A rural emergency service contractor wants to fly defibrillators to cardiac arrests that an ambulance reaches too late. It needs a small electric multirotor drone that lands beside the patient, day or night, where an untrained bystander takes the defibrillator off it. Anyone standing at the aircraft must be able to stop the rotors with one action, whatever the flight computer does. The pilot must see the horizon and the ground straight below.

The contractor builds and repairs its field equipment itself, so damaged pieces must be replaceable singly in its workshop. It has a mechanical and electronics workshop, and regular suppliers for casting, moulding, composites, machining, welding, sheet work, printing and board assembly.

| Need | Target or limit |
|---|---|
| Payload | one pocket defibrillator in its case: 763 g, 140 × 54 × 145 mm |
| Take-off mass, loaded | 5.7 kg |
| Hover | 12 minutes at 890 W, from 22.2 V packs that suit the existing chargers |
| Reach, one way | 10 km at up to 75 km/h |
| Space in the launch shelter, rotors turning | 1,100 × 1,100 × 360 mm high |
| Load in flight and at landing | 3 g |
| Clearance under the belly, for rough grass | at least 75 mm |
| Force to lift the case out | at most 15 N, one hand, no tool |
| One rotor stopped | still controllable to a landing |
| Air | outdoors, −10 to 40 °C |
| Volume | 20 a year |
| Materials and bought parts, without the defibrillator | at most €4,000 each |

**Design reasoning**

**Staying up with one rotor dead, inside the shelter**

1. **Eight rotors in four coaxial pairs.** Four single rotors lose control when one stops. Eight 356 mm rotors on a flat ring need 356 / sin 22.5° = 930 mm between opposite axes, so 1,286 mm over the tips; the shelter has 1,100. Pairs on four arms take 962 × 918 mm. The lower rotors are 330 mm. Each pair turns in opposite senses and balances its own torque, so the flight computer can move lift from a damaged arm to the other diagonal.

2. **Fixed arms.** The aircraft fits unfolded, so a hinge would only add a joint near the arm's most heavily bent section.

**Lift, torque and energy**

3. **Direct drive on all eight rotors.** Parts and wiring add up to about 6.0 kg, so a rotor carries 6.0 × 9.81 / 8 = 7.4 N on average. I estimate 0.19 N m at 4,500 rpm. At 6,500 rpm both rise by (6,500 / 4,500)² = 2.1, to about 15 N and 0.40 N m. A 380 rpm/V motor gives 0.025 N m per ampere: 0.3 N m lasting at 12 A, 0.5 N m peak at 20 A. Two 4 × 9 × 4 mm ball bearings and a circlip carry each shaft.

4. **A 10 Ah six-cell pack.** Ten kilometres at 75 km/h takes 8 minutes, and the rest is for climb and landing. The pack holds 222 Wh; 80 % of it gives 890 W for 12 minutes. It hangs under the belly for a quick change. Its place puts the centre of mass about 32 mm ahead of the rotors' middle, so front rotors carry 8.2 N and rear ones 6.5 N. The pack can slide back only 13 mm before it meets the main plug, which moves the centre of mass by 3 mm.

**Arms that keep eight shafts upright**

5. **Carbon tube, 30 × 1 mm.** At 6.0 kg, 3 g puts 44 N on an arm on average. The rear arm reaches 354 mm from rotor axis to clamp: 44 × 354 / 639 mm³ = 24 MPa. 6061-T6 would be cheaper and come from ordinary stock, but tubes, tray, shelf and upper plate would together weigh about 0.3 kg more. Only the lower plate stays aluminium, for the controllers' heat. The six phase wires run inside. They are 1.5 mm², enough for 20 A peaks; 2.5 mm² would add about 0.1 kg over the four arms.

6. **Split nylon pods round metal plates.** Each motor is screwed to its own 3 mm aluminium plate, because nylon creeps under a warm motor's screws. Three screws clamp the two plates back to back between the pod halves. The seam stays 0.8 mm open, so the halves squeeze plates and tube before they meet. Tapered pegs in the tube's 4 mm holes set the angle.

7. **Propeller nuts that drag tightens.** Four studs are left-handed, and a groove marks them and their nuts.

**A frame that opens for the wiring**

8. **Two 2 mm plates, 38 mm apart.** Split root clamps and two leg blocks fill the gap. Two screws in each clamp hold its arm on the lower plate alone, so the phase wires are plugged in before the deck closes. The controllers lie on aluminium channels that lead their heat into the lower plate, which matters at 40 °C.

**A case that a stranger can take**

9. **Upright cup at the tail.** Slung flat under the pack, the 54 mm case would leave 91 − 54 = 37 mm above the ground, and the bystander would have to reach underneath. At the tail it lifts straight up, about 110 mm clear of the rear rotor discs. One strap with a pull tab goes over it. The cup leaves play at the sides and behind, so the pull is the case's own 7.5 N. The tail would lift only at about 25 N.

10. **Mushroom stop button beside the case.** It latches and shorts all eight throttle lines to ground, past the flight computer. Only a turn releases it, because a frightened bystander may well push twice, and a plain latching button would then free the throttles again.

**Standing on grass**

11. **Two splayed legs on skids.** The track is 266 mm, and the skids are 281 mm long over their rubber ends. In a level 3 g landing each leg takes about 90 N; 90 × sin 30° × 143 mm = 6.4 N m, or 30 MPa in the 18 × 1 mm tube. The centre of mass lies 32 mm behind the legs, which adds about 3 MPa.

**Seeing and steering**

12. **Soft autopilot, high compass, tilted camera.** Four gel dampers carry the autopilot. A mast lifts the compass about 110 mm above the main leads. The fisheye camera looks 25° down and sees 65° either side of that, from 40° above the horizon to straight down. Two six-LED bars and four position lamps serve at night.

**Making 20 a year without moulds**

- Lower plate and motor plates: laser-cut 6061-T6, anodised; motor plates are also drilled and countersunk.
- Upper plate, tray, shelf: milled from 2 mm carbon sheet, cut edges sealed with epoxy.
- Arms, legs, skids: sawn carbon tube, cross-drilled in jigs, ends and holes sealed likewise. Mast: sawn 7075-T6 rod.
- Pods, clamps, leg blocks, tees, holder, canopy, housings: sintered PA12. A €6,000 canopy mould would add €300 to each of the first year's aircraft. Printing also builds in the canopy's forks and screw boss.
- Adapters, spinner nuts, mast foot: turned 6061-T6.
- Controller racks: sawn and tapped 6063-T6 channel.
- Bought: motors, propellers, controllers, pack, autopilot, radios, camera, lamps, plugs, fasteners. The circuit boards are our own layouts, lacquered once they are soldered.

**Assembly and service**

1. Screw leg blocks, standoffs and racks to the lower plate, then lay in the soldered power loom.
2. Screw motors to plates, lead their wires through the tubes, and close the pods in a jig that holds the shafts square.
3. Clamp the arms to the lower plate and plug in the phase wires.
4. Close the frame with the upper plate, supply board, holder and through bolts.
5. Fit autopilot, radios and mast, then legs, tray, camera and light bars. Every signal plug is filled with silicone grease as it goes in.
6. Check rotor senses and the stop button from a bench supply, without propellers.
7. Fit defibrillator, canopy and pack, and the propellers last, with the pack's plug pulled, at 3 N m.

Changing a motor, an arm or a controller means lifting the deck, and a controller also needs a soldering iron.

**Check against the brief**

Three changes still have to be worked out, and the model that follows has none of them: the last 0.3 kg off the mass, a stop button behind the rotors, and a camera tilted further down. All must be made before release.

- Payload: met; the cup takes the case with 1 mm of play to left and right and 2 mm behind.
- Mass: missed, about 6.0 kg. The pieces come to 5.73 kg. The wiring adds 8.8 m of phase wire at 20 g/m and about 0.09 kg of other leads, so 0.27 kg. The missing 0.3 kg must come out of the frame or the pack, which is nearly a quarter of the whole, and so must the weight of the stop button's boom. A lighter pack must still hold 222 Wh: one merely cut down by 0.3 kg would hold about 174 Wh, enough for only 9.4 minutes at 890 W. A fully wired aircraft must then be weighed.
- Hover: missed. 890 × (6.0 / 5.7)^1.5 is about 960 W, so about 11 minutes; 5.7 kg only just brings back the 12, which a timed hover must show. The pack has the 22.2 V asked for; whether its plug and balance lead suit the existing chargers is still to be asked of the contractor.
- Reach: to be tested. 80 % of the pack allows 1,330 W over the 8 minutes, less climb and landing; the power at 75 km/h must be worked out against that.
- Space: met, 962 × 918 × 317 mm in 1,100 × 1,100 × 360 mm.
- 3 g: to be tested for the nylon clamps, pods and leg sockets, and for the carbon tubes where they are drilled or clamped. Away from their holes, arms and legs stay below 35 MPa in flight and in a level landing. Tail first is the hard case: each skid has one leg, and 90 N at its rear end, 180 mm behind the tee, bends it to 90 × 180 / 124 mm³ = 131 MPa. Its nylon tee then takes 90 × 202 mm = 18 N m. Skid and tee must be loaded that way before release, and if either gives, each skid needs a second leg.
- Ground clearance: met, 91 mm under the pack's straps against 75 mm.
- Lifting the case out: met at 7.5 N of the 15 N allowed; the strap's peel, about 5 N, is to be tested.
- One rotor stopped: to be tested. A front arm's last rotor would need 16.4 N to keep its full share, so lift must move to the other diagonal.
- Stopping by one action: missed for safe reach, and the stop itself is to be tested. The button is about 110 mm from a rear rotor disc, and the aircraft stays live until the pack's plug is pulled. The button must be reachable from outside the turning discs. These end 459 mm behind the rotors' middle and the button 74 mm, so it needs a boom almost 400 mm long, stiff enough to pass between the discs and high enough to clear the grass when the tail lands first.
- Pilot's view: horizon met, straight down not assured. 25 + 65 = 90° leaves nothing for tolerance or a raised nose. A housing that tilts the camera 30° would see 5° past straight down, and still 35° above the horizon.
- Night use and −10 to 40 °C: to be tested. A cold pack gives less than its 222 Wh, so in frost it must be warmed before take-off.
- Single-piece repair: met for bolted and pinned pieces, with the deck and soldering work named above. Epoxy would make mast, foot and antenna seat one piece, so the mast is pressed into bores reamed 0.02 mm under its size, which leaves no play, and cross pins that can be driven out secure it. The light bars' lenses are glued, and change with their board.
- Cost and volume: not costed; mould-free nylon serves them, but carbon costs more than stock aluminium, so the parts must be priced with it against the €4,000.
- Rain: missed; the canopy is open below and the signal plugs are unsealed, so the aircraft bears damp and a few drops, not flight in rain. Against the damp, the boards are lacquered and the plugs filled with silicone grease, since the autopilot's sockets take no sealed ones; a spray test must follow. This stays open: the contractor has yet to say whether it flies in rain, and if so, autopilot and boards need a closed box with sealed cable entries.

design.py (build123d, millimetres) builds the pieces and their assembly, and ends with product, the parts list, where each made piece names the folder of its shop programs. Its other words: bodies: what moves as one, the first standing still; joins: how the copies of a body hold; joints: a tree, each at 0 in the pose drawn; after: joints that move first; holds_by: the pair that keeps a setting, or hand, or load; stops: copies that meet at the end of a range; cables: drawn only; order: each copy with the way it comes from, and how far; show: about six seconds of the product at work; comes_out: pulls right out; flexes: a piece that bends as the hinge; in_place: wound, tied or threaded where it sits; carries: the load of its use; yearly: how many are made in a year; spec: the ratings, loads, sizes and flows of such a product; drives: what moves each axis; tools: tool points with their payload; balances: it walks, flies, swims or balances. Part 1 of 3:

FILE: design.py
"""Defibrillator delivery drone: four arms, eight coaxial rotors. The nose points to -y, the aircraft's left is +x."""
import functools
import math

from build123d import *


# ---- Layout
ARM_Z = 180  # arm axes where they are clamped
MOTOR_X, MOTOR_Y = 303, 281  # the four rotor axes, from the centre of thrust
FRONT_SWEEP, REAR_SWEEP, REAR_DIHEDRAL = 18, 47, 2
M3_HOLE, M25_HOLE, M4_HOLE = 3.4, 2.9, 4.5
LEAD_IN = 0.5

# ---- Arms. Along an arm, x runs outward from the rotor axis
ARM_D, TUBE_WALL = 30, 1
FRONT_ARM_L, REAR_ARM_L = 250, 355
ARM_TIP = -39  # the tube's end in the pod
POD_PEG_X, PEG_D, PEG_H, PEG_TAPER = -62, 4, 2.5, 0.1  # tapered pegs seat without play in the arms' drilled holes, and keep the motors upright
PEG_HOLE = 4.4  # for the pegs that only locate
FRONT_CLAMP_L, REAR_CLAMP_L, CLAMP_W, CLAMP_GAP = 30, 40, 46, 1  # root clamps
CLAMP_BOLT_END, CLAMP_BOLT_Y, CLAMP_NUT_Z, CLAMP_NUT_AF = 5.5, 18.5, 9, 5.8
CLAMP_PEGS = [(-8, 8), (8, 8)]  # off the axis, so that a half goes on its plate one way only
BUSHING_D, BUSHING_BORE, BUSHING_L = 28.6, 26, 6  # guards the wires where they leave the tube

# ---- Centre frame
PLATE_T, FRAME_GAP = 2, 38
FLOOR_Z = ARM_Z - FRAME_GAP / 2  # top of the lower plate
BELLY_Z = FLOOR_Z - PLATE_T
DECK_Z = ARM_Z + FRAME_GAP / 2 + PLATE_T  # top of the upper plate
PLATE_NOSE, PLATE_TAIL, PLATE_R = -219, 56.5, 5
PLATE_HALF = [(32, PLATE_NOSE), (50, -224), (65, -180), (58, -162), (58, -121), (85, -92), (85, -77), (65, -40), (62, -14), (86, 12), (52, 45), (36, PLATE_TAIL)]
BLOCK_OUTLINE = [(26, -118), (50, -118), (83, -90), (83, -77), (63, -40), (26, -40)]
BLOCK_WALL, BLOCK_BOSS = 2.5, 8
BLOCK_BOLTS, BLOCK_SCREWS, BLOCK_PILOT = [(62, -100), (57, -46)], [(47, -113), (45, -45)], 2.3
POST_X, POST_YS = 33, (-111, -46)  # these bolts also carry the autopilot
CABLE_SLOT_YS, CABLE_SLOT, FEED_LEAD = (-169, -35), (46, 24), (-42, -128)  # in the upper plate
CAMERA_LEAD_Y, KEY_HOLE = -179, 7  # in the lower plate; a key reaches the mast's screw through the leg block
# Windows: x, y, width, length
BLOCK_WINDOWS = [(s * 44, -91, 24, 24) for s in (1, -1)]
LOWER_WINDOWS, UPPER_WINDOWS = [*BLOCK_WINDOWS, (0, -10, 30, 36), (0, -202, 20, 20)], [*BLOCK_WINDOWS, (0, -102, 28, 70)]
SLOT_R, GROMMET_HOLE, TRIM_WALL, TRIM_LIP = 4, 10, 1, 2.5  # rubber lines the plates' holes for leads
FEED_HOLE = 14  # its grommet passes the feed lead's plug

# ---- Pods: x, half width, half height
POD_ROWS = [(-62, 14.5, 16.5), (-50, 16, 18.8), (-38, 19.5, 21.2), (-22, 24.5, 23.6), (-8, 26.5, 23), (6, 25.5, 20.8), (18, 21, 16.8), (27, 14.5, 11.8), (32, 8.5, 7), (34.3, 2.5, 2)]
POD_WALL, SLEEVE_D, SLEEVE_FROM, SLEEVE_TO = 2, 36, -84, -36
POD_FACET = [(-40, 16.6), (-10, 26.4)]  # the flat on each cheek
SLEEVE_SCREWS = [(x, y) for x in (-74, -51) for y in (-18.5, 18.5)]
EAR_SCREWS = [(-14, -18.5), (-14, 18.5), (24, 0)]  # these also clamp the two motor plates between the halves
POD_SCREWS = [*SLEEVE_SCREWS, *EAR_SCREWS]
POD_BOSS_D, POD_BOSS_H, POD_SEAT, POD_POCKET, POD_NUT_AF = 8.2, 6, 3.2, 5, 5.3
POD_GAP = 0.8  # the seam, all round: printed halves need this much to close on tube and motor plates before they meet
EAR_W, EAR_PLAY, EAR_BOSS_D, EAR_SEAT, EAR_POCKET, EAR_WASHER_T = 9, 0.25, 12, 5.8, 6.4, 0.5
MOTOR_PLATE_D, MOTOR_PLATE_T, MOTOR_PLATE_BORE, COUNTERSINK_D, COUNTERSUNK_HEAD = 36, 3, 9, 7, 6.72  # ISO 10642 M3
WELL_D, WELL_SKIRT = 36.6, 11  # below its skirt the well is open to the pod, and the motor draws its air there
VENT_X, VENT_YS, VENT_L, VENT_W = -29, (-4.5, 0, 4.5), 14, 3  # in the pod's belly

# ---- Motor 2814, from its mounting face
BELL_D, MOTOR_H, STATOR_D, STATOR_H, STATOR_Z = 35, 37, 28, 14, 13
BELL_FROM, BELL_CAP, BELL_STEP, BELL_GROOVES = 8, 6, 0.4, (21.5, 24, 26.5, 29)
MOTOR_BASE_D, MOTOR_BASE_T, MOTOR_SHAFT = 33, 4, 4
MOTOR_HOLES = [(6.7, 6.7), (-6.7, -6.7), (8.8, -8.8), (-8.8, 8.8)]  # M3 on the 19 x 25 cross of 28 mm stators
BEARING_D, BEARING_W, BEARING_ZS = 9, 4, (1.6, 27)  # 684ZZ
BEARING_TUBE, MAGNET_D, SPIGOT_D = 12, 32.6, 6

# ---- Propeller seat and propellers
ADAPTER_D, ADAPTER_H, PILOT_H = 21, 9, 9
STUD_D, STUD_TOP, RELIEF_D, RELIEF_W = 8, 31, 6.6, 2  # M8 x 1, with a round-bottomed relief; the nut is drawn up to 3 N m
MARK_Z, MARK_W, MARK_DEPTH = 3, 2, 0.4  # a groove marks the left-hand pieces
ADAPTER_PCD, ADAPTER_SEAT, ADAPTER_POCKET, ADAPTER_HOLE, REGISTER_H = 14, 4, 5, 2.9, 3.5
HUB_D, HUB_H, WASHER_T = 21, 12, 1.6
SPINNER_D, SPINNER_H, SPINNER_SKIRT, SPINNER_TIP = 13, 18, 6, 3.5
SPINNER_THREAD, SPINNER_DRILL, SPINNER_POINT, SPINNER_AF, SPINNER_FLAT = 10, 11.5, 1.3, 11, 12
UPPER_PROP_D, LOWER_PROP_D = 356, 330
PROP_PITCH, BLADE_ROOT = 203, 6
# A blade at even steps from root to tip: chord, thickness, rise
BLADE = [(12, 7, 0), (19, 6, 2), (31, 4.6, 4.2), (33.5, 3.8, 4.8), (31, 3.3, 4.8), (28.5, 2.9, 4.8), (25.5, 2.5, 4.7), (22.5, 2.2, 4.6), (19.5, 1.9, 4.5), (16.5, 1.6, 4.3), (13, 1.3, 4.1), (9.5, 1, 4)]
BELL_TOP = MOTOR_PLATE_T + MOTOR_H
HUB_Z = BELL_TOP + ADAPTER_H + HUB_H / 2

# ---- Landing gear
SKID_X, SKID_Z, SKID_Y, SKID_L, SKID_D = 133, 10.5, 8, 260, 14
LEG_Y, LEG_SPLAY, LEG_D, LEG_FROM, LEG_L = -64, 30, 18, 9, 185
SOCKET_D, SOCKET_BORE, SOCKET_FROM, LEG_BOLT_AT = 26, 18.4, 143, 151  # along the leg, from the skid
TEE_H, TEE_L, TEE_TOP_L, TEE_WEB, TEE_WALL, TEE_GAP = 36, 44, 33, 11.5, 3, 1
TEE_KNEE, TEE_SCREW = 16, (14.5, 20)
SKID_PEG_YS, LEG_PEG_ZS = (-16, 16), (17, 29)
CAP_NECK_D, CAP_NECK_L, CAP_BORE = 17, 17, 13.4

# ---- Battery, tray and camera
STANDOFF_H, STANDOFF_AF, STANDOFF_STUD = 12, 5.5, 6  # M3
TRAY_Z = BELLY_Z - STANDOFF_H - PLATE_T  # underside
TRAY_HALF = [(28, -252), (52, -228), (60, -186), (45, -165), (45, -92), (38, -80), (38, -48), (45, -38), (45, -16), (31, 20), (31, 35)]
TRAY_POSTS = [(s * x, y) for x, y in ((40, -145), (40, -30), (24, 30)) for s in (1, -1)]
TRAY_WINDOWS = [(0, -126, 34, 44), (0, -58, 34, 22), (0, -3, 30, 24), (0, -218, 28, 30)]  # the camera's tail and its lead rise through the last, clear of its edge
CAMERA_POSTS = [(18, -207), (-18, -207)]
BATTERY_W, BATTERY_L, BATTERY_H, BATTERY_Y, PAD_T = 64, 190, 50, -70, 2
STRAP_W, STRAP_T, STRAP_YS = 25, 1.5, (-84, -32)
HOUSING_W, HOUSING_L, HOUSING_H, HOUSING_Y = 56, 53, 17, -216.5
CAMERA_W, CAMERA_L, CAMERA_H, CAMERA_LENS = 26, 24, 14, 11
CAMERA_Y, CAMERA_DROP, CAMERA_TILT, CAMERA_PLAY, CAMERA_COUNTERBORE = -235, 8.6, 25, 0.6, 4  # it sees from 40 degrees above the horizon to straight down
MAIN_PLUG_Y, PLUG_W, PLUG_T, PLUG_L, PLUG_NOSE = 46, 33, 16, 21, 12  # QS8
SOCKET_FLANGE, SOCKET_DROP, SOCKET_SCREW = 4, 14, 21
PIN_D, PIN_PITCH, SLEEVE_CONTACT_D = 8, 17, 10

# ---- The power loom, all on the lower plate
BOARD_T, BOARD_RISE = 1.6, 6
POWER_W, POWER_L, POWER_Y, POWER_Z = 48, 58, -104, FLOOR_Z + BOARD_RISE
POWER_HOLES = [(x, y) for x in (-20, 20) for y in (-12, 12)]
MAIN_PAD_X, MAIN_PAD_HOLE, FEED_PAD_X, ESC_PAD_Y, ESC_PAD_PITCH, ESC_PAD_HOLE = 7, 5, -17.5, 21, 6, 2.15
ESC_L, ESC_H, ESC_T, ESC_OFFSET = 36, 22, 8, 49
RACK_SIDE, RACK_WALL, RACK_SCREW_Y = 25, 3, 11  # stock channel 25 x 25 x 3
ESC_PITCH = ESC_T + RACK_WALL
ESC_XS = [(k - 1.5) * ESC_PITCH for k in range(4)]
ESC_POLES = (1, -1, 1, -1)  # the side on which each has its plus
MAIN_WIRE, ESC_WIRE, MOTOR_WIRE = 6.5, 3, 3  # 10, 1.5 and 1.5 mm2, in silicone
SENSOR, SENSOR_Y, SENSOR_WINDOW, SENSOR_WINDOW_Z, MAIN_LEAD_Z = (20, 14, 36), 24, 9, 25, 191.5

# ---- Supply board, on the deck, and its plugs
BOARD_W, BOARD_L, BOARD_Y, BOARD_Z = 56, 96, -102, DECK_Z + BOARD_RISE
BOARD_HOLES = [(x, y) for x in (-21, 21) for y in (-42, 42)]
PH_H, GH_H, XA_H = 8, 7.3, 9.8  # JST plugs, mated
LAMP_PLUGS = [(x, y) for y in (-43, 43) for x in (12.5, -12.5)]  # in the order of the arms
BAR_PLUGS, PILOT_PLUGS = [(21, -34), (-21, -34)], [(16, -26), (-16, -26)]
MODEM_PLUG, STOP_PLUG, FEED_PLUG = (21, 33), (-21, 33), (-22, -14)
THROTTLE_IN_Y, THROTTLE_OUT_Y = 26, 43  # ahead for the front controllers, astern for the rear ones

# ---- Avionics
POST_H, DAMPER_H, DAMPER_D = 25, 8, 8
SHELF_Z = DECK_Z + POST_H + DAMPER_H
SHELF_Y = sum(POST_YS) / 2
AUTOPILOT = (50, 82, 16)
RECEIVER, RECEIVER_Y = (27, 32, 14), -200
RADIO, RADIO_YS = (26, 38, 10), (28, -4)  # telemetry radio, modem
WHIP_AT, WHIP_D, WHIP_L, SMA_D, SMA_H = 13, 9, 60, 6.35, 5
BUTTON_X, BUTTON_Z, BUTTON_THREAD, BUTTON_HEAD, BUTTON_D, BUTTON_TRAVEL = -90, 226, 16, 18, 12, 2.5
BUTTON_CAP_D, BUTTON_CAP_H = 28, 8  # the mushroom
BUTTON_THREAD_L, BUTTON_DEPTH, BUTTON_TAB_L, BUTTON_TAB_PITCH, BUTTON_PANEL, BUTTON_NUT_H = 15, 26, 7, 4, 2, 3

# ---- Mast
MAST_X, MAST_Y, MAST_D, MAST_L = 75, -86, 6, 88
FOOT_D, FOOT_BODY, FOOT_FLANGE, FOOT_H, FOOT_BORE = 12, 10, 3, 14, 7
SEAT_D, SEAT_H, SEAT_T, SEAT_BORE = 41, 27, 2, 22
SEAT_Z = DECK_Z + FOOT_H - FOOT_BORE + MAST_L - SEAT_BORE
GPS_D, GPS_H, GPS_SEAM, MAST_TIE_Z = 56, 16, 5.5, 222
# Pins give the compass its heading: deck to foot, foot to mast, mast to seat, seat to antenna
MAST_PIN_D, MAST_PIN_END, MAST_PIN_TURN, SEAT_PIN_L = 2, 3.5, -45, 16
FOOT_PIN_D, FOOT_PIN_L, FOOT_PIN_X, FOOT_PIN_OUT = 1.5, 8, -3.5, 1.8
GPS_PEGS, GPS_PEG_D, GPS_PEG_H = [(-12, -9), (12, -9)], 3, 2

# ---- Lamps. In a light bar, y points forward from the arm's axis
BAR_X, BAR_L, BAR_FACE_L, BAR_BACK, BAR_FRONT, BAR_H = -156, 108, 96, 7, 38, 26
WINDOW_L, WINDOW_H, WINDOW_T = 82, 22, 1.5
FLUTE_XS, FLUTE_L = [4 * k for k in range(-9, 10)], 18
LED_PITCH, LENS_D, LENS_H = 12, 10, 7.5
LED_BOARD_L, LED_BOARD_H = 78, 18
LED_BOARD_Y = BAR_FRONT - WINDOW_T - 0.4 - LENS_H - BOARD_T
LED_XS = [(k - 2.5) * LED_PITCH for k in range(6)]
LED_SCREWS = [(35.5, 5.5), (-35.5, -5.5)]
BAR_TIE_X, BAR_TIE_Y, BAR_LEAD_Y, BAR_TILT = 31, 22, 19, 5
TIE_W, TIE_T = 3.6, 1.2
LAMP_X, LAMP_D, LAMP_DROP = -98, 27, 24
LAMP_HOLE = 8  # passes the lamp's plug; the lamp's spigot fills it
STRIP_X, STRIP_L, STRIP_W, STRIP_DROP, STRIP_TIES = -250, 184, 10, 18, (-335, -207)

# ---- Defibrillator and its holder
AED_W, AED_T, AED_H, AED_Y, AED_Z, AED_R = 140, 54, 145, 61, 115, 32
AED_SEAM_Z, ZIP_T = 222, 1.5
HOLDER_WALL, CUP_WALL, CUP_PLAY, CUP_SIDE, CUP_REAR, CUP_REAR_HALF = 4, 2.5, 1, 18, 45, 42
HOLDER_HALF, HOLDER_SHOULDER, HOLDER_RIBS = 56, 214, (-52, -44, 44, 52)
HOLDER_BOLTS, HOLDER_POST = [(33, 51), (-33, 51)], 12
STRAP_EYE, TONGUE_EYE, EYE_D, LUG_D, LUG_T, LUG_X = (123, 155), (57.5, 244), 3.4, 10, 6, 19.5  # y, z of the two bolts that carry the strap
STRAP_SEWN, STRAP_TIP, TONGUE_TIP, STRAP_R, TAB_L, STRAP_BITE = 45, 70, 99, 13.5, 38, 0.2
STRAP_OPEN, TONGUE_OPEN = 190, 65
TONGUE_Z = AED_Z + AED_H + ZIP_T - STRAP_BITE + STRAP_T  # between its two layers
CANOPY_SCREW_Y, BRACKET_Z, CANOPY_BOSS_Z, CANOPY_SEAT_Z = -2, 276, 285, 282.5

# ---- Canopy: control points of its left half, a row a station from chin to tail, each from the centre line to the rim
CANOPY_WALL = 1.6
FORK_X, FORK_T, FORK_GRIP, FORK_PLAY, FORK_NOTCH = 17, 3, 6, 0.5, 5
CANOPY = [
    [(0, -235, 158), (13, -235, 158), (22, -234, 158), (26, -231, 162), (41, -230, 164), (52, -229, 169), (61, -229, 168), (73, -227, 166), (86, -222, 163)],
    [(0, -250, 166), (14, -250, 166), (25, -249, 166), (28, -242, 169), (43, -240, 171), (52, -232, 175), (61, -233, 174), (74, -234, 172), (87, -235, 169)],
    [(0, -259, 187), (15, -259, 187), (28, -257, 187), (31, -249, 187), (46, -246, 187), (54, -235, 187), (62, -238, 186), (76, -240, 186), (89, -242, 184)],
    [(0, -256, 210), (15, -256, 210), (28, -254, 209), (31, -246, 208), (46, -241, 206), (53, -230, 204), (62, -233, 204), (77, -235, 204), (90, -235, 201)],
    [(0, -238, 234), (14, -238, 234), (27, -236, 233), (30, -229, 228), (46, -223, 224), (52, -217, 219), (61, -218, 221), (78, -218, 222), (91, -219, 214)],
    [(0, -209, 258), (13, -209, 258), (25, -208, 256), (28, -203, 249), (45, -199, 241), (51, -196, 230), (60, -196, 230), (78, -196, 231), (90, -198, 217)],
    [(0, -176, 269), (12, -176, 269), (22, -175, 268), (26, -173, 260), (44, -171, 251), (50, -169, 234), (58, -168, 228), (74, -168, 226), (86, -168, 214)],
    [(0, -150, 273), (11, -150, 273), (20, -151, 272), (24, -150, 263), (44, -148, 255), (48, -146, 237), (56, -144, 226), (68, -142, 220), (80, -140, 213)],
    [(0, -138, 273), (10, -138, 273), (17, -141, 273), (23, -139, 264), (44, -137, 256), (47, -135, 239), (55, -132, 226), (65, -129, 220), (74, -126, 213)],
    [(0, -130, 269), (10, -130, 269), (17, -130, 268), (24, -127, 266), (44, -124, 257), (46, -121, 241), (53, -117, 228), (59, -112, 221), (62, -106, 215)],
    [(0, -75, 274), (10, -75, 274), (18, -75, 274), (25, -75, 272), (44, -74, 261), (45, -72, 246), (53, -70, 232), (60, -68, 221), (65, -66, 213)],
    [(0, -15, 285), (10, -15, 285), (18, -15, 284), (26, -15, 281), (45, -15, 268), (46, -15, 252), (55, -15, 235), (64, -15, 220), (70, -15, 210)],
    [(0, 20, 285), (10, 20, 285), (18, 20, 285), (27, 20, 281), (47, 20, 269), (48, 18, 251), (57, 15, 234), (65, 12, 220), (71, 10, 209)],
    [(0, 52, 282), (10, 52, 282), (19, 53, 281), (29, 54, 277), (50, 57, 268), (52, 53, 250), (58, 46, 233), (65, 39, 219), (70, 32, 208)],
]
TAIL_NOTCH = [(70, 269), (12, 250), (-4, 240), (26, 213), (70, 205)]  # y, z

LOW = (Align.CENTER, Align.CENTER, Align.MIN)
HIGH = (Align.CENTER, Align.CENTER, Align.MAX)


def sin(degrees):
    return math.sin(math.radians(degrees))


def cos(degrees):
    return math.cos(math.radians(degrees))


def clamp_x(arm_length, clamp_length):
    """The middle of an arm's root clamp."""
    return ARM_TIP - arm_length + clamp_length / 2


# Each arm's frame lies at the middle of its pod: front left, front right, rear left, rear right.
REAR_Z = ARM_Z - clamp_x(REAR_ARM_L, REAR_CLAMP_L) * sin(REAR_DIHEDRAL)
HEADINGS = [-FRONT_SWEEP, 180 + FRONT_SWEEP, REAR_SWEEP, 180 - REAR_SWEEP]
ARM_LS = [FRONT_ARM_L, FRONT_ARM_L, REAR_ARM_L, REAR_ARM_L]
CLAMP_LS = [FRONT_CLAMP_L, FRONT_CLAMP_L, REAR_CLAMP_L, REAR_CLAMP_L]
ARMS = [
    Pos(MOTOR_X, -MOTOR_Y, ARM_Z) * Rot(0, 0, HEADINGS[0]),
    Pos(-MOTOR_X, -MOTOR_Y, ARM_Z) * Rot(0, 0, HEADINGS[1]),
    Pos(MOTOR_X, MOTOR_Y, REAR_Z) * Rot(0, 0, HEADINGS[2]) * Rot(0, -REAR_DIHEDRAL, 0),
    Pos(-MOTOR_X, MOTOR_Y, REAR_Z) * Rot(0, 0, HEADINGS[3]) * Rot(0, -REAR_DIHEDRAL, 0),
]
CLAMPS = [Pos((arm * Pos(clamp_x(*lengths), 0, 0)).position) * Rot(0, 0, heading) for arm, heading, *lengths in zip(ARMS, HEADINGS, ARM_LS, CLAMP_LS)]
CLAMP_BOLTS = [tuple((clamp * Pos(i * (length / 2 - CLAMP_BOLT_END), j * CLAMP_BOLT_Y, 0)).position)[:2] for clamp, length in zip(CLAMPS, CLAMP_LS) for i in (1, -1) for j in (1, -1)]
CLAMP_SCREWS = [clamp * Pos(0, j * CLAMP_BOLT_Y, 0) for clamp in CLAMPS for j in (1, -1)]
FRAME_BOLTS = [*CLAMP_BOLTS, *[(s * x, y) for s in (1, -1) for x, y in BLOCK_BOLTS], *HOLDER_BOLTS]
BLOCK_SCREW_PLACES = [(s * x, y) for s in (1, -1) for x, y in BLOCK_SCREWS]
POSTS = [(s * POST_X, y) for s in (1, -1) for y in POST_YS]
LEGS = [Pos(s * SKID_X, LEG_Y, SKID_Z) * Rot(0, -s * LEG_SPLAY, 0) for s in (1, -1)]
CAMERA = Pos(0, CAMERA_Y, TRAY_Z - CAMERA_DROP) * Rot(CAMERA_TILT, 0, 0)
RACK_YS = [POWER_Y - ESC_OFFSET, POWER_Y + ESC_OFFSET]
RACK_SCREWS = [(0, y + d) for y in RACK_YS for d in (-RACK_SCREW_Y, RACK_SCREW_Y)]
RACK_W = 3 * ESC_PITCH + ESC_T


def both_sides(half):
    """An outline that is symmetric about x = 0, from its left half."""
    return [*half, *[(-x, y) for x, y in reversed(half)]]


def upright(y=0):
    """A sketch plane with the product's x and z, whose normal is -y."""
    return Plane.XZ.offset(-y)


# ---------------------------------------------------------------- Frame


def plate_outline():
    with BuildSketch() as outline:
        Polygon(*both_sides(PLATE_HALF), align=None)
        fillet(outline.vertices(), PLATE_R)
        with Locations(*FRAME_BOLTS, *POSTS):
            Circle(M3_HOLE / 2, mode=Mode.SUBTRACT)
        with Locations(*[tuple((clamp * Pos(peg)).position)[:2] for clamp in CLAMPS for peg in CLAMP_PEGS]):
            Circle(PEG_HOLE / 2, mode=Mode.SUBTRACT)
    return outline.sketch


def windows(rows):
    with BuildSketch() as cut:
        for x, y, width, length in rows:
            with Locations((x, y)):
                RectangleRounded(width, length, 2)
    return cut.sketch


def make_lower_plate():
    socket_x = SKID_X - (BELLY_Z + PLATE_T / 2 - SKID_Z) * sin(LEG_SPLAY) / cos(LEG_SPLAY)
    with BuildPart() as plate:
        with BuildSketch():
            add(plate_outline())
            with Locations(*TRAY_POSTS, *CAMERA_POSTS, *RACK_SCREWS, *BLOCK_SCREW_PLACES, *[tuple(at.position)[:2] for at in CLAMP_SCREWS],
                           *[(x, POWER_Y + y) for x, y in POWER_HOLES], (SOCKET_SCREW, MAIN_PLUG_Y), (-SOCKET_SCREW, MAIN_PLUG_Y)):
                Circle(M3_HOLE / 2, mode=Mode.SUBTRACT)
            with Locations(*[(s * (RACK_W / 2 + 1), y) for y in RACK_YS for s in (1, -1)]):
                Circle(3, mode=Mode.SUBTRACT)  # for the controllers' ties
            with Locations((socket_x, LEG_Y), (-socket_x, LEG_Y)):
                SlotOverall(SOCKET_D + 7, SOCKET_D + 0.8, mode=Mode.SUBTRACT)
            with Locations((0, CAMERA_LEAD_Y)):
                Circle(GROMMET_HOLE / 2, mode=Mode.SUBTRACT)
            with Locations((MAST_X, MAST_Y), (-MAST_X, MAST_Y)):
                Circle(KEY_HOLE / 2, mode=Mode.SUBTRACT)
            with Locations((0, MAIN_PLUG_Y + PLUG_T / 2)):
                RectangleRounded(PLUG_W + 0.6, 2 * PLUG_T + 0.6, 1, mode=Mode.SUBTRACT)  # the battery socket's notch
            add(windows(LOWER_WINDOWS), mode=Mode.SUBTRACT)
        extrude(amount=PLATE_T)
    return plate.part


def make_upper_plate():
    with BuildPart() as plate:
        with BuildSketch():
            add(plate_outline())
            with Locations((MAST_X, MAST_Y), *[(x, BOARD_Y + y) for x, y in BOARD_HOLES]):
                Circle(M3_HOLE / 2, mode=Mode.SUBTRACT)
            with Locations((MAST_X + FOOT_PIN_X / 2, MAST_Y)):
                SlotCenterToCenter(abs(FOOT_PIN_X), FOOT_PIN_D + 0.2, mode=Mode.SUBTRACT)  # keyway for the mast foot's pin
            with Locations(FEED_LEAD):
                Circle(FEED_HOLE / 2, mode=Mode.SUBTRACT)
            with Locations(*[(0, y) for y in CABLE_SLOT_YS]):
                RectangleRounded(*CABLE_SLOT, SLOT_R, mode=Mode.SUBTRACT)
            with Locations((FORK_X, PLATE_NOSE), (-FORK_X, PLATE_NOSE)):
                RectangleRounded(FORK_T + FORK_PLAY, 2 * FORK_NOTCH, 1, mode=Mode.SUBTRACT)  # notches hold the canopy's forks sideways
                Rectangle(FORK_T + 1, FORK_T + 1, rotation=45, mode=Mode.SUBTRACT)  # their lead-ins
            add(windows(UPPER_WINDOWS), mode=Mode.SUBTRACT)
        extrude(amount=PLATE_T)
    return plate.part


def make_battery_tray():
    with BuildPart() as tray:
        with BuildSketch() as outline:
            Polygon(*both_sides(TRAY_HALF), align=None)
            fillet([v for v in outline.vertices() if v.Y < TRAY_HALF[3][1] - 1], 28)
            fillet([v for v in outline.vertices() if v.Y > TRAY_HALF[3][1] - 1], PLATE_R)
            with Locations(*TRAY_POSTS, *CAMERA_POSTS):
                Circle(M3_HOLE / 2, mode=Mode.SUBTRACT)
            with Locations(*[(s * (BATTERY_W + STRAP_T) / 2, y) for s in (1, -1) for y in STRAP_YS]):
                SlotOverall(STRAP_W + 4, 3.6, rotation=90, mode=Mode.SUBTRACT)
            add(windows(TRAY_WINDOWS), mode=Mode.SUBTRACT)
        extrude(amount=PLATE_T)
    return tray.part


def make_autopilot_shelf():
    length = POST_YS[1] - POST_YS[0]
    with BuildPart() as shelf:
        with BuildSketch():
            RectangleRounded(2 * POST_X + 10, length + 10, PLATE_R)
            with GridLocations(2 * POST_X, length, 2, 2):
                Circle(M3_HOLE / 2, mode=Mode.SUBTRACT)
            with GridLocations(2 * POST_X + 10, 1, 2, 1):
                RectangleRounded(24, length - 14, PLATE_R, mode=Mode.SUBTRACT)  # leads pass at the waist
            RectangleRounded(26, 44, PLATE_R, mode=Mode.SUBTRACT)
        extrude(amount=PLATE_T)
    return shelf.part


def make_cable_slot_trim():
    """A rubber channel round a slot in a plate whose top is at z = 0."""
    width, length = CABLE_SLOT
    with BuildPart() as trim:
        with BuildSketch(Plane.XY, Plane.XY.offset(-PLATE_T - TRIM_WALL)):
            RectangleRounded(width + 2 * TRIM_LIP, length + 2 * TRIM_LIP, SLOT_R + TRIM_LIP)
        extrude(amount=TRIM_WALL)
        with BuildSketch():
            RectangleRounded(width, length, SLOT_R)
        extrude(amount=-PLATE_T)
        with BuildSketch():
            RectangleRounded(width - 2 * TRIM_WALL, length - 2 * TRIM_WALL, SLOT_R - TRIM_WALL)
        extrude(amount=2 * PLATE_T, both=True, mode=Mode.SUBTRACT)
    return trim.part


def grommet(hole):
    with BuildPart() as piece:
        with Locations((0, 0, TRIM_WALL / 2), (0, 0, -PLATE_T - TRIM_WALL / 2)):
            Cylinder(hole / 2 + TRIM_LIP, TRIM_WALL)
        Cylinder(hole / 2, PLATE_T, align=HIGH)
        Cylinder(hole / 2 - TRIM_WALL, 4 * PLATE_T, mode=Mode.SUBTRACT)
    return piece.part


def make_grommet():
    return grommet(GROMMET_HOLE)


def make_feed_grommet():
    return grommet(FEED_HOLE)


def arm_peg(plane):
    """A peg that stands in from an arm's seat along the plane's normal, and has the hole's size at the tube's skin."""
    with BuildPart() as peg:
        with Locations(plane.offset(-1)):
            Cone(PEG_D / 2 + PEG_TAPER, PEG_D / 2 - PEG_TAPER * PEG_H, PEG_H + 1, align=LOW)
    return peg.part


def arm_clamp(length, dihedral):
    """The lower half of a root clamp, below the arm's axis. Turned over end for end, it is the upper half.
    The two screws in the middle squeeze the tube and hold the arm on the lower plate; the frame's bolts pass at the corners."""
    bolt_pitch = length - 2 * CLAMP_BOLT_END
    with BuildPart() as clamp:
        with BuildSketch(Plane.XY.offset(-FRAME_GAP / 2)):
            RectangleRounded(length, CLAMP_W, 4)
            with GridLocations(bolt_pitch / 2, 2 * CLAMP_BOLT_Y, 3, 2):
                Circle(M3_HOLE / 2, mode=Mode.SUBTRACT)
        extrude(amount=FRAME_GAP / 2 + 2)
        with BuildSketch(Plane.XY.offset(-CLAMP_NUT_Z)):
            with GridLocations(1, 2 * CLAMP_BOLT_Y, 1, 2):
                RegularPolygon(CLAMP_NUT_AF / 2, 6, major_radius=False)  # traps for ISO 10511 M3
        extrude(amount=-FRAME_GAP, mode=Mode.SUBTRACT)
        with Locations(*[(x, y, -FRAME_GAP / 2) for x, y in CLAMP_PEGS]):
            Cylinder(PEG_D / 2, PLATE_T - 0.2, align=HIGH)
        chamfer(clamp.edges().group_by(Axis.Z)[0], LEAD_IN)
        with Locations(Rot(0, -dihedral, 0) * Pos(0, 0, -CLAMP_GAP / 2)):
            Box(2 * length, 2 * CLAMP_W, 10, align=LOW, mode=Mode.SUBTRACT)
        with Locations(Rot(0, -dihedral, 0)):
            Cylinder(ARM_D / 2, 2 * length, rotation=(0, 90, 0), mode=Mode.SUBTRACT)
        add(arm_peg(Plane(Rot(0, -dihedral, 0)).offset(-ARM_D / 2)))
    return clamp.part


def make_front_arm_clamp():
    return arm_clamp(FRONT_CLAMP_L, 0)


def make_rear_arm_clamp():
    return arm_clamp(REAR_CLAMP_L, REAR_DIHEDRAL)


def make_left_leg_block():
    """Stands between the plates, in the product's own coordinates; its socket pinches the leg below the lower plate."""
    bolts = [*BLOCK_BOLTS, *POSTS[:2]]
    leg = Plane(LEGS[0])
    with BuildPart() as block:
        with BuildSketch(Plane.XY.offset(FLOOR_Z)) as plan:
            Polygon(*BLOCK_OUTLINE, align=None)
            fillet(plan.vertices(), 4)
            offset(amount=-BLOCK_WALL, mode=Mode.SUBTRACT)
            with Locations(*bolts):
                Circle(BLOCK_BOSS / 2 + 1)
            with Locations(*BLOCK_SCREWS):
                Circle(BLOCK_BOSS / 2)
            for d, length in ((-1, 54), (1, 43)):
                with Locations((BLOCK_OUTLINE[0][0] + 1, LEG_Y + d * (LEG_D / 2 + 1.5))):
                    Rectangle(length, BLOCK_WALL + 1.5, align=(Align.MIN, Align.CENTER))  # webs tie the socket to the walls
            with Locations(*bolts):
                Circle(M3_HOLE / 2, mode=Mode.SUBTRACT)
        extrude(amount=FRAME_GAP)
        with Locations(*[(x, y, FLOOR_Z) for x, y in BLOCK_SCREWS]):
            Cylinder(BLOCK_PILOT / 2, 10, align=LOW, mode=Mode.SUBTRACT)  # two screws hold it on the lower plate until the frame is closed
        with Locations(leg.offset(SOCKET_FROM)):
            Cylinder(SOCKET_D / 2, LEG_FROM + LEG_L + 3 - SOCKET_FROM, align=LOW)
        split(bisect_by=Plane.YZ.offset(BLOCK_OUTLINE[0][0]))
        with Locations(leg.offset(SOCKET_FROM)):
            Cylinder(SOCKET_BORE / 2, LEG_FROM + LEG_L - SOCKET_FROM, align=LOW, mode=Mode.SUBTRACT)
            Cone(SOCKET_BORE / 2 + LEAD_IN, SOCKET_BORE / 2, LEAD_IN, align=LOW, mode=Mode.SUBTRACT)
            Box(2 * SOCKET_D, 1.2, 18, align=LOW, mode=Mode.SUBTRACT)  # the slit that the bolt draws shut
        with Locations(leg.offset(LEG_BOLT_AT)):
            Cylinder(M3_HOLE / 2, 2 * SOCKET_D, rotation=(90, 0, 0), mode=Mode.SUBTRACT)
            with GridLocations(1, SOCKET_D + 1, 1, 2):
                Cylinder(4, 2, rotation=(90, 0, 0), mode=Mode.SUBTRACT)  # spot faces
    return block.part


def make_right_leg_block():
    with BuildPart() as block:
        add(make_left_leg_block())
        mirror(about=Plane.YZ, mode=Mode.REPLACE)
    return block.part


# ---------------------------------------------------------------- Tubes
# Each lies along z from 0. A hole is (z, the way to its mouth, diameter, through both walls).

UP, DOWN, SIDE = (1, 0, 0), (-1, 0, 0), (0, 1, 0)
ARM_HOLES = [(ARM_TIP - POD_PEG_X, UP, PEG_D, True), (ARM_TIP - LAMP_X, DOWN, LAMP_HOLE, False)]
FRONT_ARM_HOLES = [*ARM_HOLES, (FRONT_ARM_L - FRONT_CLAMP_L / 2, UP, PEG_D, True)]
REAR_ARM_HOLES = [*ARM_HOLES, (REAR_ARM_L - REAR_CLAMP_L / 2, UP, PEG_D, True)]
MAST_PIN_ZS = (MAST_PIN_END, MAST_L - MAST_PIN_END)
LEG_HOLES = [*[(z - LEG_FROM, UP, PEG_HOLE, True) for z in LEG_PEG_ZS], (LEG_BOLT_AT - LEG_FROM, SIDE, M3_HOLE, True)]
SKID_HOLES = [(LEG_Y + y - SKID_Y + SKID_L / 2, UP, PEG_HOLE, True) for y in SKID_PEG_YS]


def tube(d, length, holes):
    with BuildPart() as piece:
        with BuildSketch():
            Circle(d / 2)
            Circle(d / 2 - TUBE_WALL, mode=Mode.SUBTRACT)
        extrude(amount=length)
        for z, way, hole, through in holes:
            with Locations(Plane((0, 0, z), z_dir=way)):
                Cylinder(hole / 2, 2 * d, align=Align.CENTER if through else LOW, mode=Mode.SUBTRACT)
    return piece.part


def make_front_arm():
    return tube(ARM_D, FRONT_ARM_L, FRONT_ARM_HOLES)


def make_rear_arm():
    return tube(ARM_D, REAR_ARM_L, REAR_ARM_HOLES)


def make_leg():
    return tube(LEG_D, LEG_L, LEG_HOLES)


def make_skid():
    return tube(SKID_D, SKID_L, SKID_HOLES)


def make_arm_bushing():
    with BuildPart() as bushing:
        Cylinder(BUSHING_D / 2, BUSHING_L, align=HIGH)
        Cylinder(ARM_D / 2, 1.5, align=LOW)
        Cylinder(BUSHING_BORE / 2, 3 * BUSHING_L, mode=Mode.SUBTRACT)
        fillet(bushing.edges().group_by(Axis.Z)[-1], 0.7)
    return bushing.part


def make_mast():
    with BuildPart() as mast:
        Cylinder(MAST_D / 2, MAST_L, align=LOW)
        with Locations(*[Plane.YZ.shift_origin((0, 0, z)) for z in MAST_PIN_ZS]):
            Cylinder(MAST_PIN_D / 2, 2 * MAST_D, mode=Mode.SUBTRACT)
    return mast.part


# ---------------------------------------------------------------- Pods


def pod_loft(rows, inset=0):
    (x0, y0), (x1, y1) = POD_FACET
    with BuildPart() as body:
        for x, half_width, half_height in rows:
            with BuildSketch(Plane.YZ.offset(x)):
                Ellipse(half_height, half_width, rotation=-90)
        loft()
        for s in (1, -1):
            split(bisect_by=Plane((x0, s * y0, 0), z_dir=(y1 - y0, -s * (x1 - x0), 0)).offset(inset))
    return body.part


def motor_plate_ears(grow=0):
    with BuildSketch() as ears:
        for screw_at in EAR_SCREWS:
            SlotCenterPoint(Vector(screw_at) * 0.75, screw_at, EAR_W + 2 * grow)
    return ears.sketch


def make_motor_plate():
    """The motor is screwed to metal. Two plates lie face to face in a pod, so the screws' heads are sunk."""
    with BuildPart() as plate:
        with BuildSketch():
            Circle(MOTOR_PLATE_D / 2)
            add(motor_plate_ears())
            Circle(MOTOR_PLATE_BORE / 2, mode=Mode.SUBTRACT)  # the shaft's end and its circlip
            with Locations(*EAR_SCREWS):
                Circle(M25_HOLE / 2, mode=Mode.SUBTRACT)
        extrude(amount=MOTOR_PLATE_T)
        with Locations(*[Plane((x, y, 0), z_dir=(0, 0, -1)) for x, y in MOTOR_HOLES]):
            CounterSinkHole(M3_HOLE / 2, COUNTERSINK_D / 2, counter_sink_angle=90)
    return plate.part


@functools.cache
def pod_half():
    """The half above the seam, with its motor well and screw bosses. The seam stays open, so that the screws squeeze the tube and the motor plates."""
    with BuildPart() as room:
        add(pod_loft([(x, w - POD_WALL - 0.6, h - POD_WALL) for x, w, h in POD_ROWS[2:8]], POD_WALL))
        split(bisect_by=Plane.YZ.offset(ARM_TIP + POD_WALL))
        with Locations((0, 0, WELL_SKIRT)):
            Cylinder(WELL_D / 2 + POD_WALL, 30, align=LOW, mode=Mode.SUBTRACT)
        with Locations(*EAR_SCREWS):
            Cylinder(EAR_BOSS_D / 2, 60, mode=Mode.SUBTRACT)
    with BuildPart() as boss:
        Cylinder(POD_BOSS_D / 2, 2 * POD_BOSS_H)
        fillet(boss.edges().filter_by(GeomType.CIRCLE), 0.9)
    with BuildPart() as pod:
        with BuildSketch(Plane.YZ.offset(SLEEVE_FROM)):
            Circle(SLEEVE_D / 2)
        extrude(amount=SLEEVE_TO - SLEEVE_FROM)
        fillet(pod.edges().sort_by(Axis.X)[0], 1)
        add(pod_loft(POD_ROWS))
        with Locations(*SLEEVE_SCREWS):
            add(boss.part)
        split(bisect_by=Plane.XY.offset(POD_GAP / 2))
        add(room.part, mode=Mode.SUBTRACT)
        with Locations(Plane.YZ.offset(SLEEVE_FROM)):
            Cylinder(ARM_D / 2, ARM_TIP - SLEEVE_FROM, align=LOW, mode=Mode.SUBTRACT)
            Cone(ARM_D / 2 + LEAD_IN, ARM_D / 2, LEAD_IN, align=LOW, mode=Mode.SUBTRACT)
            Cylinder(ARM_D / 2 - 1.5, ARM_TIP + 5 - SLEEVE_FROM, align=LOW, mode=Mode.SUBTRACT)
        add(arm_peg(Plane((POD_PEG_X, 0, ARM_D / 2), z_dir=(0, 0, -1))))
        Cylinder(WELL_D / 2, 30, align=LOW, mode=Mode.SUBTRACT)
        extrude(motor_plate_ears(EAR_PLAY), amount=MOTOR_PLATE_T, mode=Mode.SUBTRACT)
        with Locations(*POD_SCREWS):
            Cylinder(M25_HOLE / 2, 20, mode=Mode.SUBTRACT)
    return pod.part


def make_pod_upper_half():
    with BuildPart() as pod:
        add(pod_half())
        with Locations(*[(x, y, POD_SEAT) for x, y in SLEEVE_SCREWS]):
            Cylinder(POD_POCKET / 2, 30, align=LOW, mode=Mode.SUBTRACT)
        with Locations(*[(x, y, EAR_SEAT) for x, y in EAR_SCREWS]):
            Cylinder(EAR_POCKET / 2, 30, align=LOW, mode=Mode.SUBTRACT)
    return pod.part


def make_pod_lower_half():
    with BuildPart() as pod:
        add(pod_half())
        for seat, screws in ((POD_SEAT, SLEEVE_SCREWS), (EAR_SEAT, EAR_SCREWS)):
            with BuildSketch(Plane.XY.offset(seat)):
                with Locations(*screws):
                    RegularPolygon(POD_NUT_AF / 2, 6, major_radius=False)  # traps for ISO 10511 M2.5
            extrude(amount=30, mode=Mode.SUBTRACT)
        with BuildSketch():
            with Locations(*[(VENT_X, y) for y in VENT_YS]):
                SlotOverall(VENT_L, VENT_W)  # air in for both motors, and rain out
        extrude(amount=30, mode=Mode.SUBTRACT)
    return pod.part


# ---------------------------------------------------------------- Motor (bought), propeller seat, propellers


def make_motor_base():
    with BuildPart() as base:
        with BuildSketch():
            Circle(MOTOR_BASE_D / 2)
            with PolarLocations(MOTOR_BASE_D / 2, 3, 270, 270):
                Circle(5, mode=Mode.SUBTRACT)  # air comes in between the arms
            with Locations(*MOTOR_HOLES):
                Circle(1.5, mode=Mode.SUBTRACT)
        extrude(amount=MOTOR_BASE_T)
        Cylinder(BEARING_TUBE / 2, BEARING_ZS[1] + BEARING_W, align=LOW)
        Cylinder(BEARING_D / 2 - 1, MOTOR_H, align=LOW, mode=Mode.SUBTRACT)
        Cylinder(BEARING_D / 2, BEARING_ZS[0] + BEARING_W, align=LOW, mode=Mode.SUBTRACT)
        with Locations((0, 0, BEARING_ZS[1])):
            Cylinder(BEARING_D / 2, BEARING_W, align=LOW, mode=Mode.SUBTRACT)
    return base.part


def make_motor_stator():
    with BuildPart() as stator:
        with Locations((0, 0, STATOR_Z + STATOR_H / 2)):
            Cylinder(STATOR_D / 2, STATOR_H)
            Cylinder(STATOR_D / 2 - 1.2, STATOR_H + 7)  # end turns of the twelve coils
            Cylinder(BEARING_TUBE / 2, MOTOR_H, mode=Mode.SUBTRACT)
            with PolarLocations(STATOR_D / 2 - 2, 12):
                Box(8, 1.2, MOTOR_H, mode=Mode.SUBTRACT)
    return stator.part


def make_motor_bearing():
    with BuildPart() as bearing:
        Cylinder(BEARING_D / 2, BEARING_W, align=LOW)
        Cylinder(MOTOR_SHAFT / 2 + 0.02, BEARING_W, align=LOW, mode=Mode.SUBTRACT)
    return bearing.part


def make_motor_magnets():
    with BuildPart() as magnets:
        with Locations((0, 0, STATOR_Z + STATOR_H / 2)):
            Cylinder(MAGNET_D / 2, STATOR_H)
            Cylinder(STATOR_D / 2 + 0.4, STATOR_H, mode=Mode.SUBTRACT)
            with PolarLocations(STATOR_D / 2, 14):
                Box(3.6, 1, STATOR_H, mode=Mode.SUBTRACT)  # fourteen poles in their cage
    return magnets.part


def make_motor_bell():
    r, shaft, race = BELL_D / 2, MOTOR_SHAFT / 2, BEARING_ZS[1] + BEARING_W
    with BuildPart() as bell:
        with BuildSketch(Plane.XZ):
            grooves = [point for z in BELL_GROOVES for point in ((r, z - 0.7), (r - BELL_STEP, z), (r, z + 0.7))]
            Polygon((0, 0.3), (shaft, 0.3), (shaft, 0.9), (1.6, 0.9), (1.6, 1.55), (shaft, 1.55), (shaft, race + 0.05), (2.8, race + 0.05), (2.8, MOTOR_H - 5),
                    (MAGNET_D / 2, MOTOR_H - 5), (MAGNET_D / 2, BELL_FROM), (r, BELL_FROM), *grooves, (r, MOTOR_H - BELL_CAP), (r - BELL_STEP, MOTOR_H - BELL_CAP + BELL_STEP),
                    (r - BELL_STEP, MOTOR_H - 0.6), (r - 1, MOTOR_H), (SPIGOT_D / 2 - 0.02, MOTOR_H), (SPIGOT_D / 2 - 0.02, MOTOR_H + 1.5), (SPIGOT_D / 2 - 0.5, MOTOR_H + 2), (0, MOTOR_H + 2), align=None)
        revolve(axis=Axis.Z)
        with Locations((0, 0, MOTOR_H - 2.5)):
            with PolarLocations(13.4, 6, 30):
                Cylinder(2.4, 5, mode=Mode.SUBTRACT)  # cooling holes
            with PolarLocations(ADAPTER_PCD / 2, 3):
                Cylinder(1.25, 5, mode=Mode.SUBTRACT)
    return bell.part


def make_motor_circlip():
    with BuildPart() as clip:
        with BuildSketch():
            Circle(3.5)
            Circle(1.6, mode=Mode.SUBTRACT)
            Rectangle(4, 2.7, align=(Align.MIN, Align.CENTER), mode=Mode.SUBTRACT)
        extrude(amount=0.6)
    return clip.part


def make_propeller_adapter():
    r, stud = ADAPTER_D / 2, STUD_D / 2
    with BuildPart() as adapter:
        with BuildSketch(Plane.XZ):
            Polygon((0, REGISTER_H), (SPIGOT_D / 2, REGISTER_H), (SPIGOT_D / 2, 0.3), (SPIGOT_D / 2 + 0.3, 0), (r, 0), (r, ADAPTER_H - 0.3), (r - 0.3, ADAPTER_H),
                    (stud, ADAPTER_H), (stud, STUD_TOP - 0.7), (stud - 0.7, STUD_TOP), (0, STUD_TOP), align=None)
            with Locations((RELIEF_D / 2 + RELIEF_W / 2, ADAPTER_H + PILOT_H + RELIEF_W / 2)):
                Circle(RELIEF_W / 2, mode=Mode.SUBTRACT)  # below it the plain stud centres the propeller
        revolve(axis=Axis.Z)
        with Locations((0, 0, ADAPTER_H)):
            with PolarLocations(ADAPTER_PCD / 2, 3):
                CounterBoreHole(ADAPTER_HOLE / 2, ADAPTER_POCKET / 2, ADAPTER_H - ADAPTER_SEAT)
    return adapter.part


def marked_left_hand(piece, d):  # M8 x 1 left-hand
    with BuildPart() as marked:
        add(piece)
        with BuildSketch(Plane.XY.offset(MARK_Z)):
            Circle(d)
            Circle(d / 2 - MARK_DEPTH, mode=Mode.SUBTRACT)
        extrude(amount=MARK_W / 2, both=True, mode=Mode.SUBTRACT)
    return marked.part


def make_left_hand_propeller_adapter():
    return marked_left_hand(make_propeller_adapter(), ADAPTER_D)


def spinner_nose():
    """The ogive: its radius, and where it ends (r, z)."""
    r, centre = SPINNER_D / 2, SPINNER_H - SPINNER_TIP
    run, fall = centre - SPINNER_SKIRT, r - SPINNER_TIP
    ogive = SPINNER_TIP + (run**2 + fall**2) / (2 * fall)
    k = SPINNER_TIP / (ogive - SPINNER_TIP)
    return ogive, (k * (ogive - r), centre + k * run)


def make_spinner_nut():
    r, core, (ogive, blend) = SPINNER_D / 2, (STUD_D - 1) / 2, spinner_nose()
    with BuildPart() as nut:
        with BuildSketch(Plane.XZ):
            with BuildLine():
                Polyline((0, SPINNER_H), (0, SPINNER_DRILL + SPINNER_POINT), (core, SPINNER_DRILL), (core, SPINNER_THREAD), (STUD_D / 2, SPINNER_THREAD), (STUD_D / 2, 0), (r, 0), (r, SPINNER_SKIRT))
                RadiusArc((r, SPINNER_SKIRT), blend, -ogive)
                RadiusArc(blend, (0, SPINNER_H), -SPINNER_TIP)
            make_face()
        revolve(axis=Axis.Z)
        with GridLocations(1, SPINNER_AF + 4, 1, 2):
            Box(SPINNER_D, 4, SPINNER_FLAT, align=LOW, mode=Mode.SUBTRACT)  # flats for an 11 mm spanner, which run out through the nose
    return nut.part


def make_left_hand_spinner_nut():
    return marked_left_hand(make_spinner_nut(), SPINNER_D)


def propeller(d, hand):
    """Two blades along x, which lift toward +z when they turn anticlockwise (hand 1) or clockwise (-1)."""
    with BuildPart() as blade:
        for k, (chord, thick, rise) in enumerate(BLADE):
            r = BLADE_ROOT + (d / 2 - BLADE_ROOT) * k / (len(BLADE) - 1)
            angle = min(math.degrees(math.atan(PROP_PITCH / (2 * math.pi * r))), 28 + 14 * k)
            c, edge, camber = chord / 2, 0.12 * thick + 0.15, 0.03 * chord * (k > 1)
            with BuildSketch(Plane.YZ.offset(r)):
                with BuildLine(Pos(0, rise) * Rot(0, 0, hand * angle)):
                    Bezier((-c, edge), (-c / 2, camber + (0.6 - 0.15 * hand) * thick), (c / 2, camber + (0.6 + 0.15 * hand) * thick), (c, edge))
                    Line((c, edge), (c, -edge))
                    Bezier((c, -edge), (c / 3, camber - thick / 2), (-c / 3, camber - thick / 2), (-c, -edge))
                    Line((-c, -edge), (-c, edge))
                make_face()
        loft()
    with BuildPart() as prop:
        Cylinder(HUB_D / 2, HUB_H)
        with PolarLocations(0, 2):
            add(blade.part)
        Cylinder(STUD_D / 2 + 0.03, 2 * HUB_H, mode=Mode.SUBTRACT)
    return prop.part

def make_upper_propeller_ccw():
    return propeller(UPPER_PROP_D, 1)


def make_upper_propeller_cw():
    return propeller(UPPER_PROP_D, -1)


def make_lower_propeller_ccw():
    return propeller(LOWER_PROP_D, 1)


def make_lower_propeller_cw():
    return propeller(LOWER_PROP_D, -1)


# ---------------------------------------------------------------- Landing gear


def make_tee_half():
    """z runs up the leg, y along the skid. Two alike close on both: one takes a screw's head where the other traps its nut."""
    y, z = TEE_SCREW
    with BuildPart() as tee:
        with BuildSketch(Plane.YZ.offset(TEE_GAP / 2)) as web:
            Polygon((-TEE_L / 2 + 1, 0), (TEE_L / 2 - 1, 0), (TEE_L / 2 - 1, TEE_KNEE), (TEE_TOP_L / 2, TEE_H), (-TEE_TOP_L / 2, TEE_H), (-TEE_L / 2 + 1, TEE_KNEE), align=None)
            fillet(web.vertices().group_by(Axis.Y)[1], 20)
        extrude(amount=TEE_WEB - TEE_GAP / 2)
        fillet(tee.faces().sort_by(Axis.X)[-1].edges(), 2)
        chamfer(tee.faces().sort_by(Axis.X)[0].edges(), 1)  # the seam shows as a V
        Cylinder(SKID_D / 2 + TEE_WALL, TEE_L, rotation=(90, 0, 0))
        split(bisect_by=Plane.YZ.offset(TEE_GAP / 2))
        Cylinder(SKID_D / 2, 2 * TEE_L, rotation=(90, 0, 0), mode=Mode.SUBTRACT)
        with Locations((0, 0, LEG_FROM)):
            Cylinder(LEG_D / 2, TEE_H, align=LOW, mode=Mode.SUBTRACT)
        pegs = [*[(SKID_D / 2 - 2, along, 0) for along in SKID_PEG_YS], *[(LEG_D / 2 - 2, 0, up) for up in LEG_PEG_ZS]]
        with Locations(*[Plane(at, z_dir=(1, 0, 0)) for at in pegs]):
            Cone(PEG_D / 2 - 0.2, PEG_D / 2, 3, align=LOW)
        with BuildSketch(Plane.YZ):
            with Locations((y, z), (-y, z)):
                Circle(M25_HOLE / 2)
        extrude(amount=TEE_H, mode=Mode.SUBTRACT)
        with BuildSketch(Plane.YZ.offset(POD_SEAT)):
            with Locations((-y, z)):
                Circle(POD_POCKET / 2)
            with Locations((y, z)):
                RegularPolygon(POD_NUT_AF / 2, 6, major_radius=False, rotation=90)
        extrude(amount=TEE_H, mode=Mode.SUBTRACT)
    return tee.part


def make_skid_cap():
    with BuildPart() as cap:
        Sphere(SKID_Z)
        with Locations((0, 0, -CAP_NECK_L)):
            Cone(CAP_NECK_D / 2 - 0.5, CAP_NECK_D / 2 + 0.5, CAP_NECK_L, align=LOW)
        Cylinder(CAP_BORE / 2, CAP_NECK_L, align=HIGH, mode=Mode.SUBTRACT)
    return cap.part


# ---------------------------------------------------------------- Canopy, mast, defibrillator


def spans(points):
    """The cubic B-spline of these control points, as Bezier spans."""
    knots = [points[0], *[(a + b * 4 + c) / 6 for a, b, c in zip(points, points[1:], points[2:])], points[-1]]
    return [(knots[k], (a * 2 + b) / 3, (a + b * 2) / 3, knots[k + 1]) for k, (a, b) in enumerate(zip(points, points[1:]))]


def patches(net):
    """The smooth surface over a net of control points: rows of 4 x 4 Bezier patches."""
    across = [spans(row) for row in net]
    return [[list(zip(*lines)) for lines in zip(*[spans([row[j][k] for row in across]) for k in range(4)])] for j in range(len(across[0]))]


def canopy_shell(wall):
    """The canopy's skin, and a second one that lies a wall further in, closed along the rim."""
    outer = [[Vector(-x, y, z) for x, y, z in row[:0:-1]] + [Vector(p) for p in row] for row in CANOPY]

    def tangent(line, k):
        return sum(((b - a).normalized() for a, b in zip(line[max(k - 1, 0):k + 1], line[max(k, 1):k + 2])), Vector())

    inner = [[p - tangent(row, j).cross(tangent([r[j] for r in outer], i)).normalized() * wall for j, p in enumerate(row)] for i, row in enumerate(outer)]
    skin, lining = patches(outer), patches(inner)
    nets = [patch for side in (skin, lining) for strip in side for patch in strip]
    for end in (0, -1):
        nets += [[a[end][end], b[end][end]] for a, b in zip(skin, lining)]
        nets += [[[row[end] for row in a], [row[end] for row in b]] for a, b in zip(skin[end], lining[end])]
    return Solid(Shell([Face.make_bezier_surface([list(row) for row in net]) for net in nets]))


def make_canopy():
    root, tip, under = PLATE_NOSE + FORK_NOTCH - 1, PLATE_NOSE + FORK_NOTCH + FORK_GRIP + 2, DECK_Z - PLATE_T - FORK_PLAY
    with BuildPart() as forks:  # they slide into the notches in the upper plate's front edge
        with BuildSketch(Plane.YZ.offset(-FORK_X), Plane.YZ.offset(FORK_X)):
            Polygon((-265, DECK_Z - 14), (tip, DECK_Z - 7), (tip, under - 0.8), (tip - 2, under), (root, under),
                    (root, DECK_Z), (tip - 2, DECK_Z), (tip, DECK_Z + 0.8), (tip, DECK_Z + 4), (-265, DECK_Z + 10), align=None)
        extrude(amount=FORK_T / 2, both=True)
        add(canopy_shell(CANOPY_WALL / 2), mode=Mode.SUBTRACT)
    with BuildPart() as canopy:
        add(canopy_shell(CANOPY_WALL))
        with BuildSketch(Plane.YZ) as notch:
            Polygon(*TAIL_NOTCH, align=None)
            fillet(notch.vertices().sort_by(Axis.X)[0], 4)
            fillet([v for v in notch.vertices() if abs(v.X - TAIL_NOTCH[1][0]) < 0.1], 30)
        extrude(amount=100, both=True, mode=Mode.SUBTRACT)
        add(forks.solids().sort_by(SortBy.VOLUME)[-2:])
        with Locations((0, CANOPY_SCREW_Y, BRACKET_Z)):
            Cylinder(6, CANOPY_BOSS_Z - BRACKET_Z, align=LOW)
            Cylinder(M4_HOLE / 2, 20, align=LOW, mode=Mode.SUBTRACT)
        with Locations((0, CANOPY_SCREW_Y, CANOPY_SEAT_Z)):
            Cylinder(4.2, 10, align=LOW, mode=Mode.SUBTRACT)  # the screw's head lies sunk
    return canopy.part


def mast_pin_at(z):
    """Its z lies along a cross pin."""
    return Pos(0, 0, z) * Rot(0, 0, MAST_PIN_TURN) * Rot(0, 90, 0)


def make_mast_foot():
    with BuildPart() as foot:
        with BuildSketch(Plane.XZ):
            Polygon((1.5, 0), (FOOT_D / 2, 0), (FOOT_D / 2, FOOT_FLANGE - 0.5), (FOOT_D / 2 - 0.5, FOOT_FLANGE), (FOOT_BODY / 2, FOOT_FLANGE), (FOOT_BODY / 2, FOOT_H - 0.5), (FOOT_BODY / 2 - 0.5, FOOT_H),
                    (MAST_D / 2 - 0.01, FOOT_H), (MAST_D / 2 - 0.01, FOOT_H - FOOT_BORE), (1.5, FOOT_H - FOOT_BORE), align=None)
        revolve(axis=Axis.Z)
        with Locations((FOOT_PIN_X, 0)):
            Cylinder(FOOT_PIN_D / 2, FOOT_PIN_L - FOOT_PIN_OUT, align=LOW, mode=Mode.SUBTRACT)
        with Locations(mast_pin_at(FOOT_H - FOOT_BORE + MAST_PIN_END)):
            Cylinder(MAST_PIN_D / 2, FOOT_D, mode=Mode.SUBTRACT)
    return foot.part


def make_antenna_seat():
    with BuildPart() as seat:
        Cone(5, 9, SEAT_H - SEAT_T, align=LOW)
        with BuildSketch(Plane.XZ, Plane.YZ):
            Polygon((-6, 0), (6, 0), (13, SEAT_H - SEAT_T), (-13, SEAT_H - SEAT_T), align=None)
        extrude(amount=1.5, both=True)
        with Locations((0, 0, SEAT_H)):
            Cylinder(SEAT_D / 2, SEAT_T, align=HIGH)
        Cylinder(MAST_D / 2 - 0.01, SEAT_BORE, align=LOW, mode=Mode.SUBTRACT)
        Cone(MAST_D / 2 + 0.6, MAST_D / 2 - 0.01, LEAD_IN, align=LOW, mode=Mode.SUBTRACT)
        with Locations(mast_pin_at(SEAT_BORE - MAST_PIN_END)):
            Cylinder(MAST_PIN_D / 2, SEAT_D, mode=Mode.SUBTRACT)
        with Locations(*[(x, y, SEAT_H) for x, y in GPS_PEGS]):
            Cone(GPS_PEG_D / 2, GPS_PEG_D / 2 - 0.3, GPS_PEG_H, align=LOW)
    return seat.part


def make_satellite_antenna():
    r = GPS_D / 2
    with BuildPart() as antenna:
        with BuildSketch(Plane.XZ) as section:
            with BuildLine():
                Polyline((0, GPS_H), (0, 0), (r - 3, 0), (r, 2.5), (r, 10))
                TangentArc((0, GPS_H), (r, 10), tangent=(1, 0))
            make_face()
            fillet(section.vertices().group_by(Axis.X)[-1].sort_by(Axis.Y)[-1], 3.5)
            with Locations((r, GPS_SEAM)):
                Rectangle(0.6, 0.6, rotation=45, mode=Mode.SUBTRACT)  # where the cover meets the base
        revolve(axis=Axis.Z)
        with Locations(*GPS_PEGS):
            Cylinder(GPS_PEG_D / 2 + 0.1, GPS_PEG_H + 1, align=LOW, mode=Mode.SUBTRACT)
    return antenna.part


def case_plan(grow=0):
    """The defibrillator case from above."""
    with BuildSketch() as plan:
        with Locations((0, AED_Y + AED_T / 2)):
            RectangleRounded(AED_W + 2 * grow, AED_T + 2 * grow, 10 + grow)
    return plan.sketch
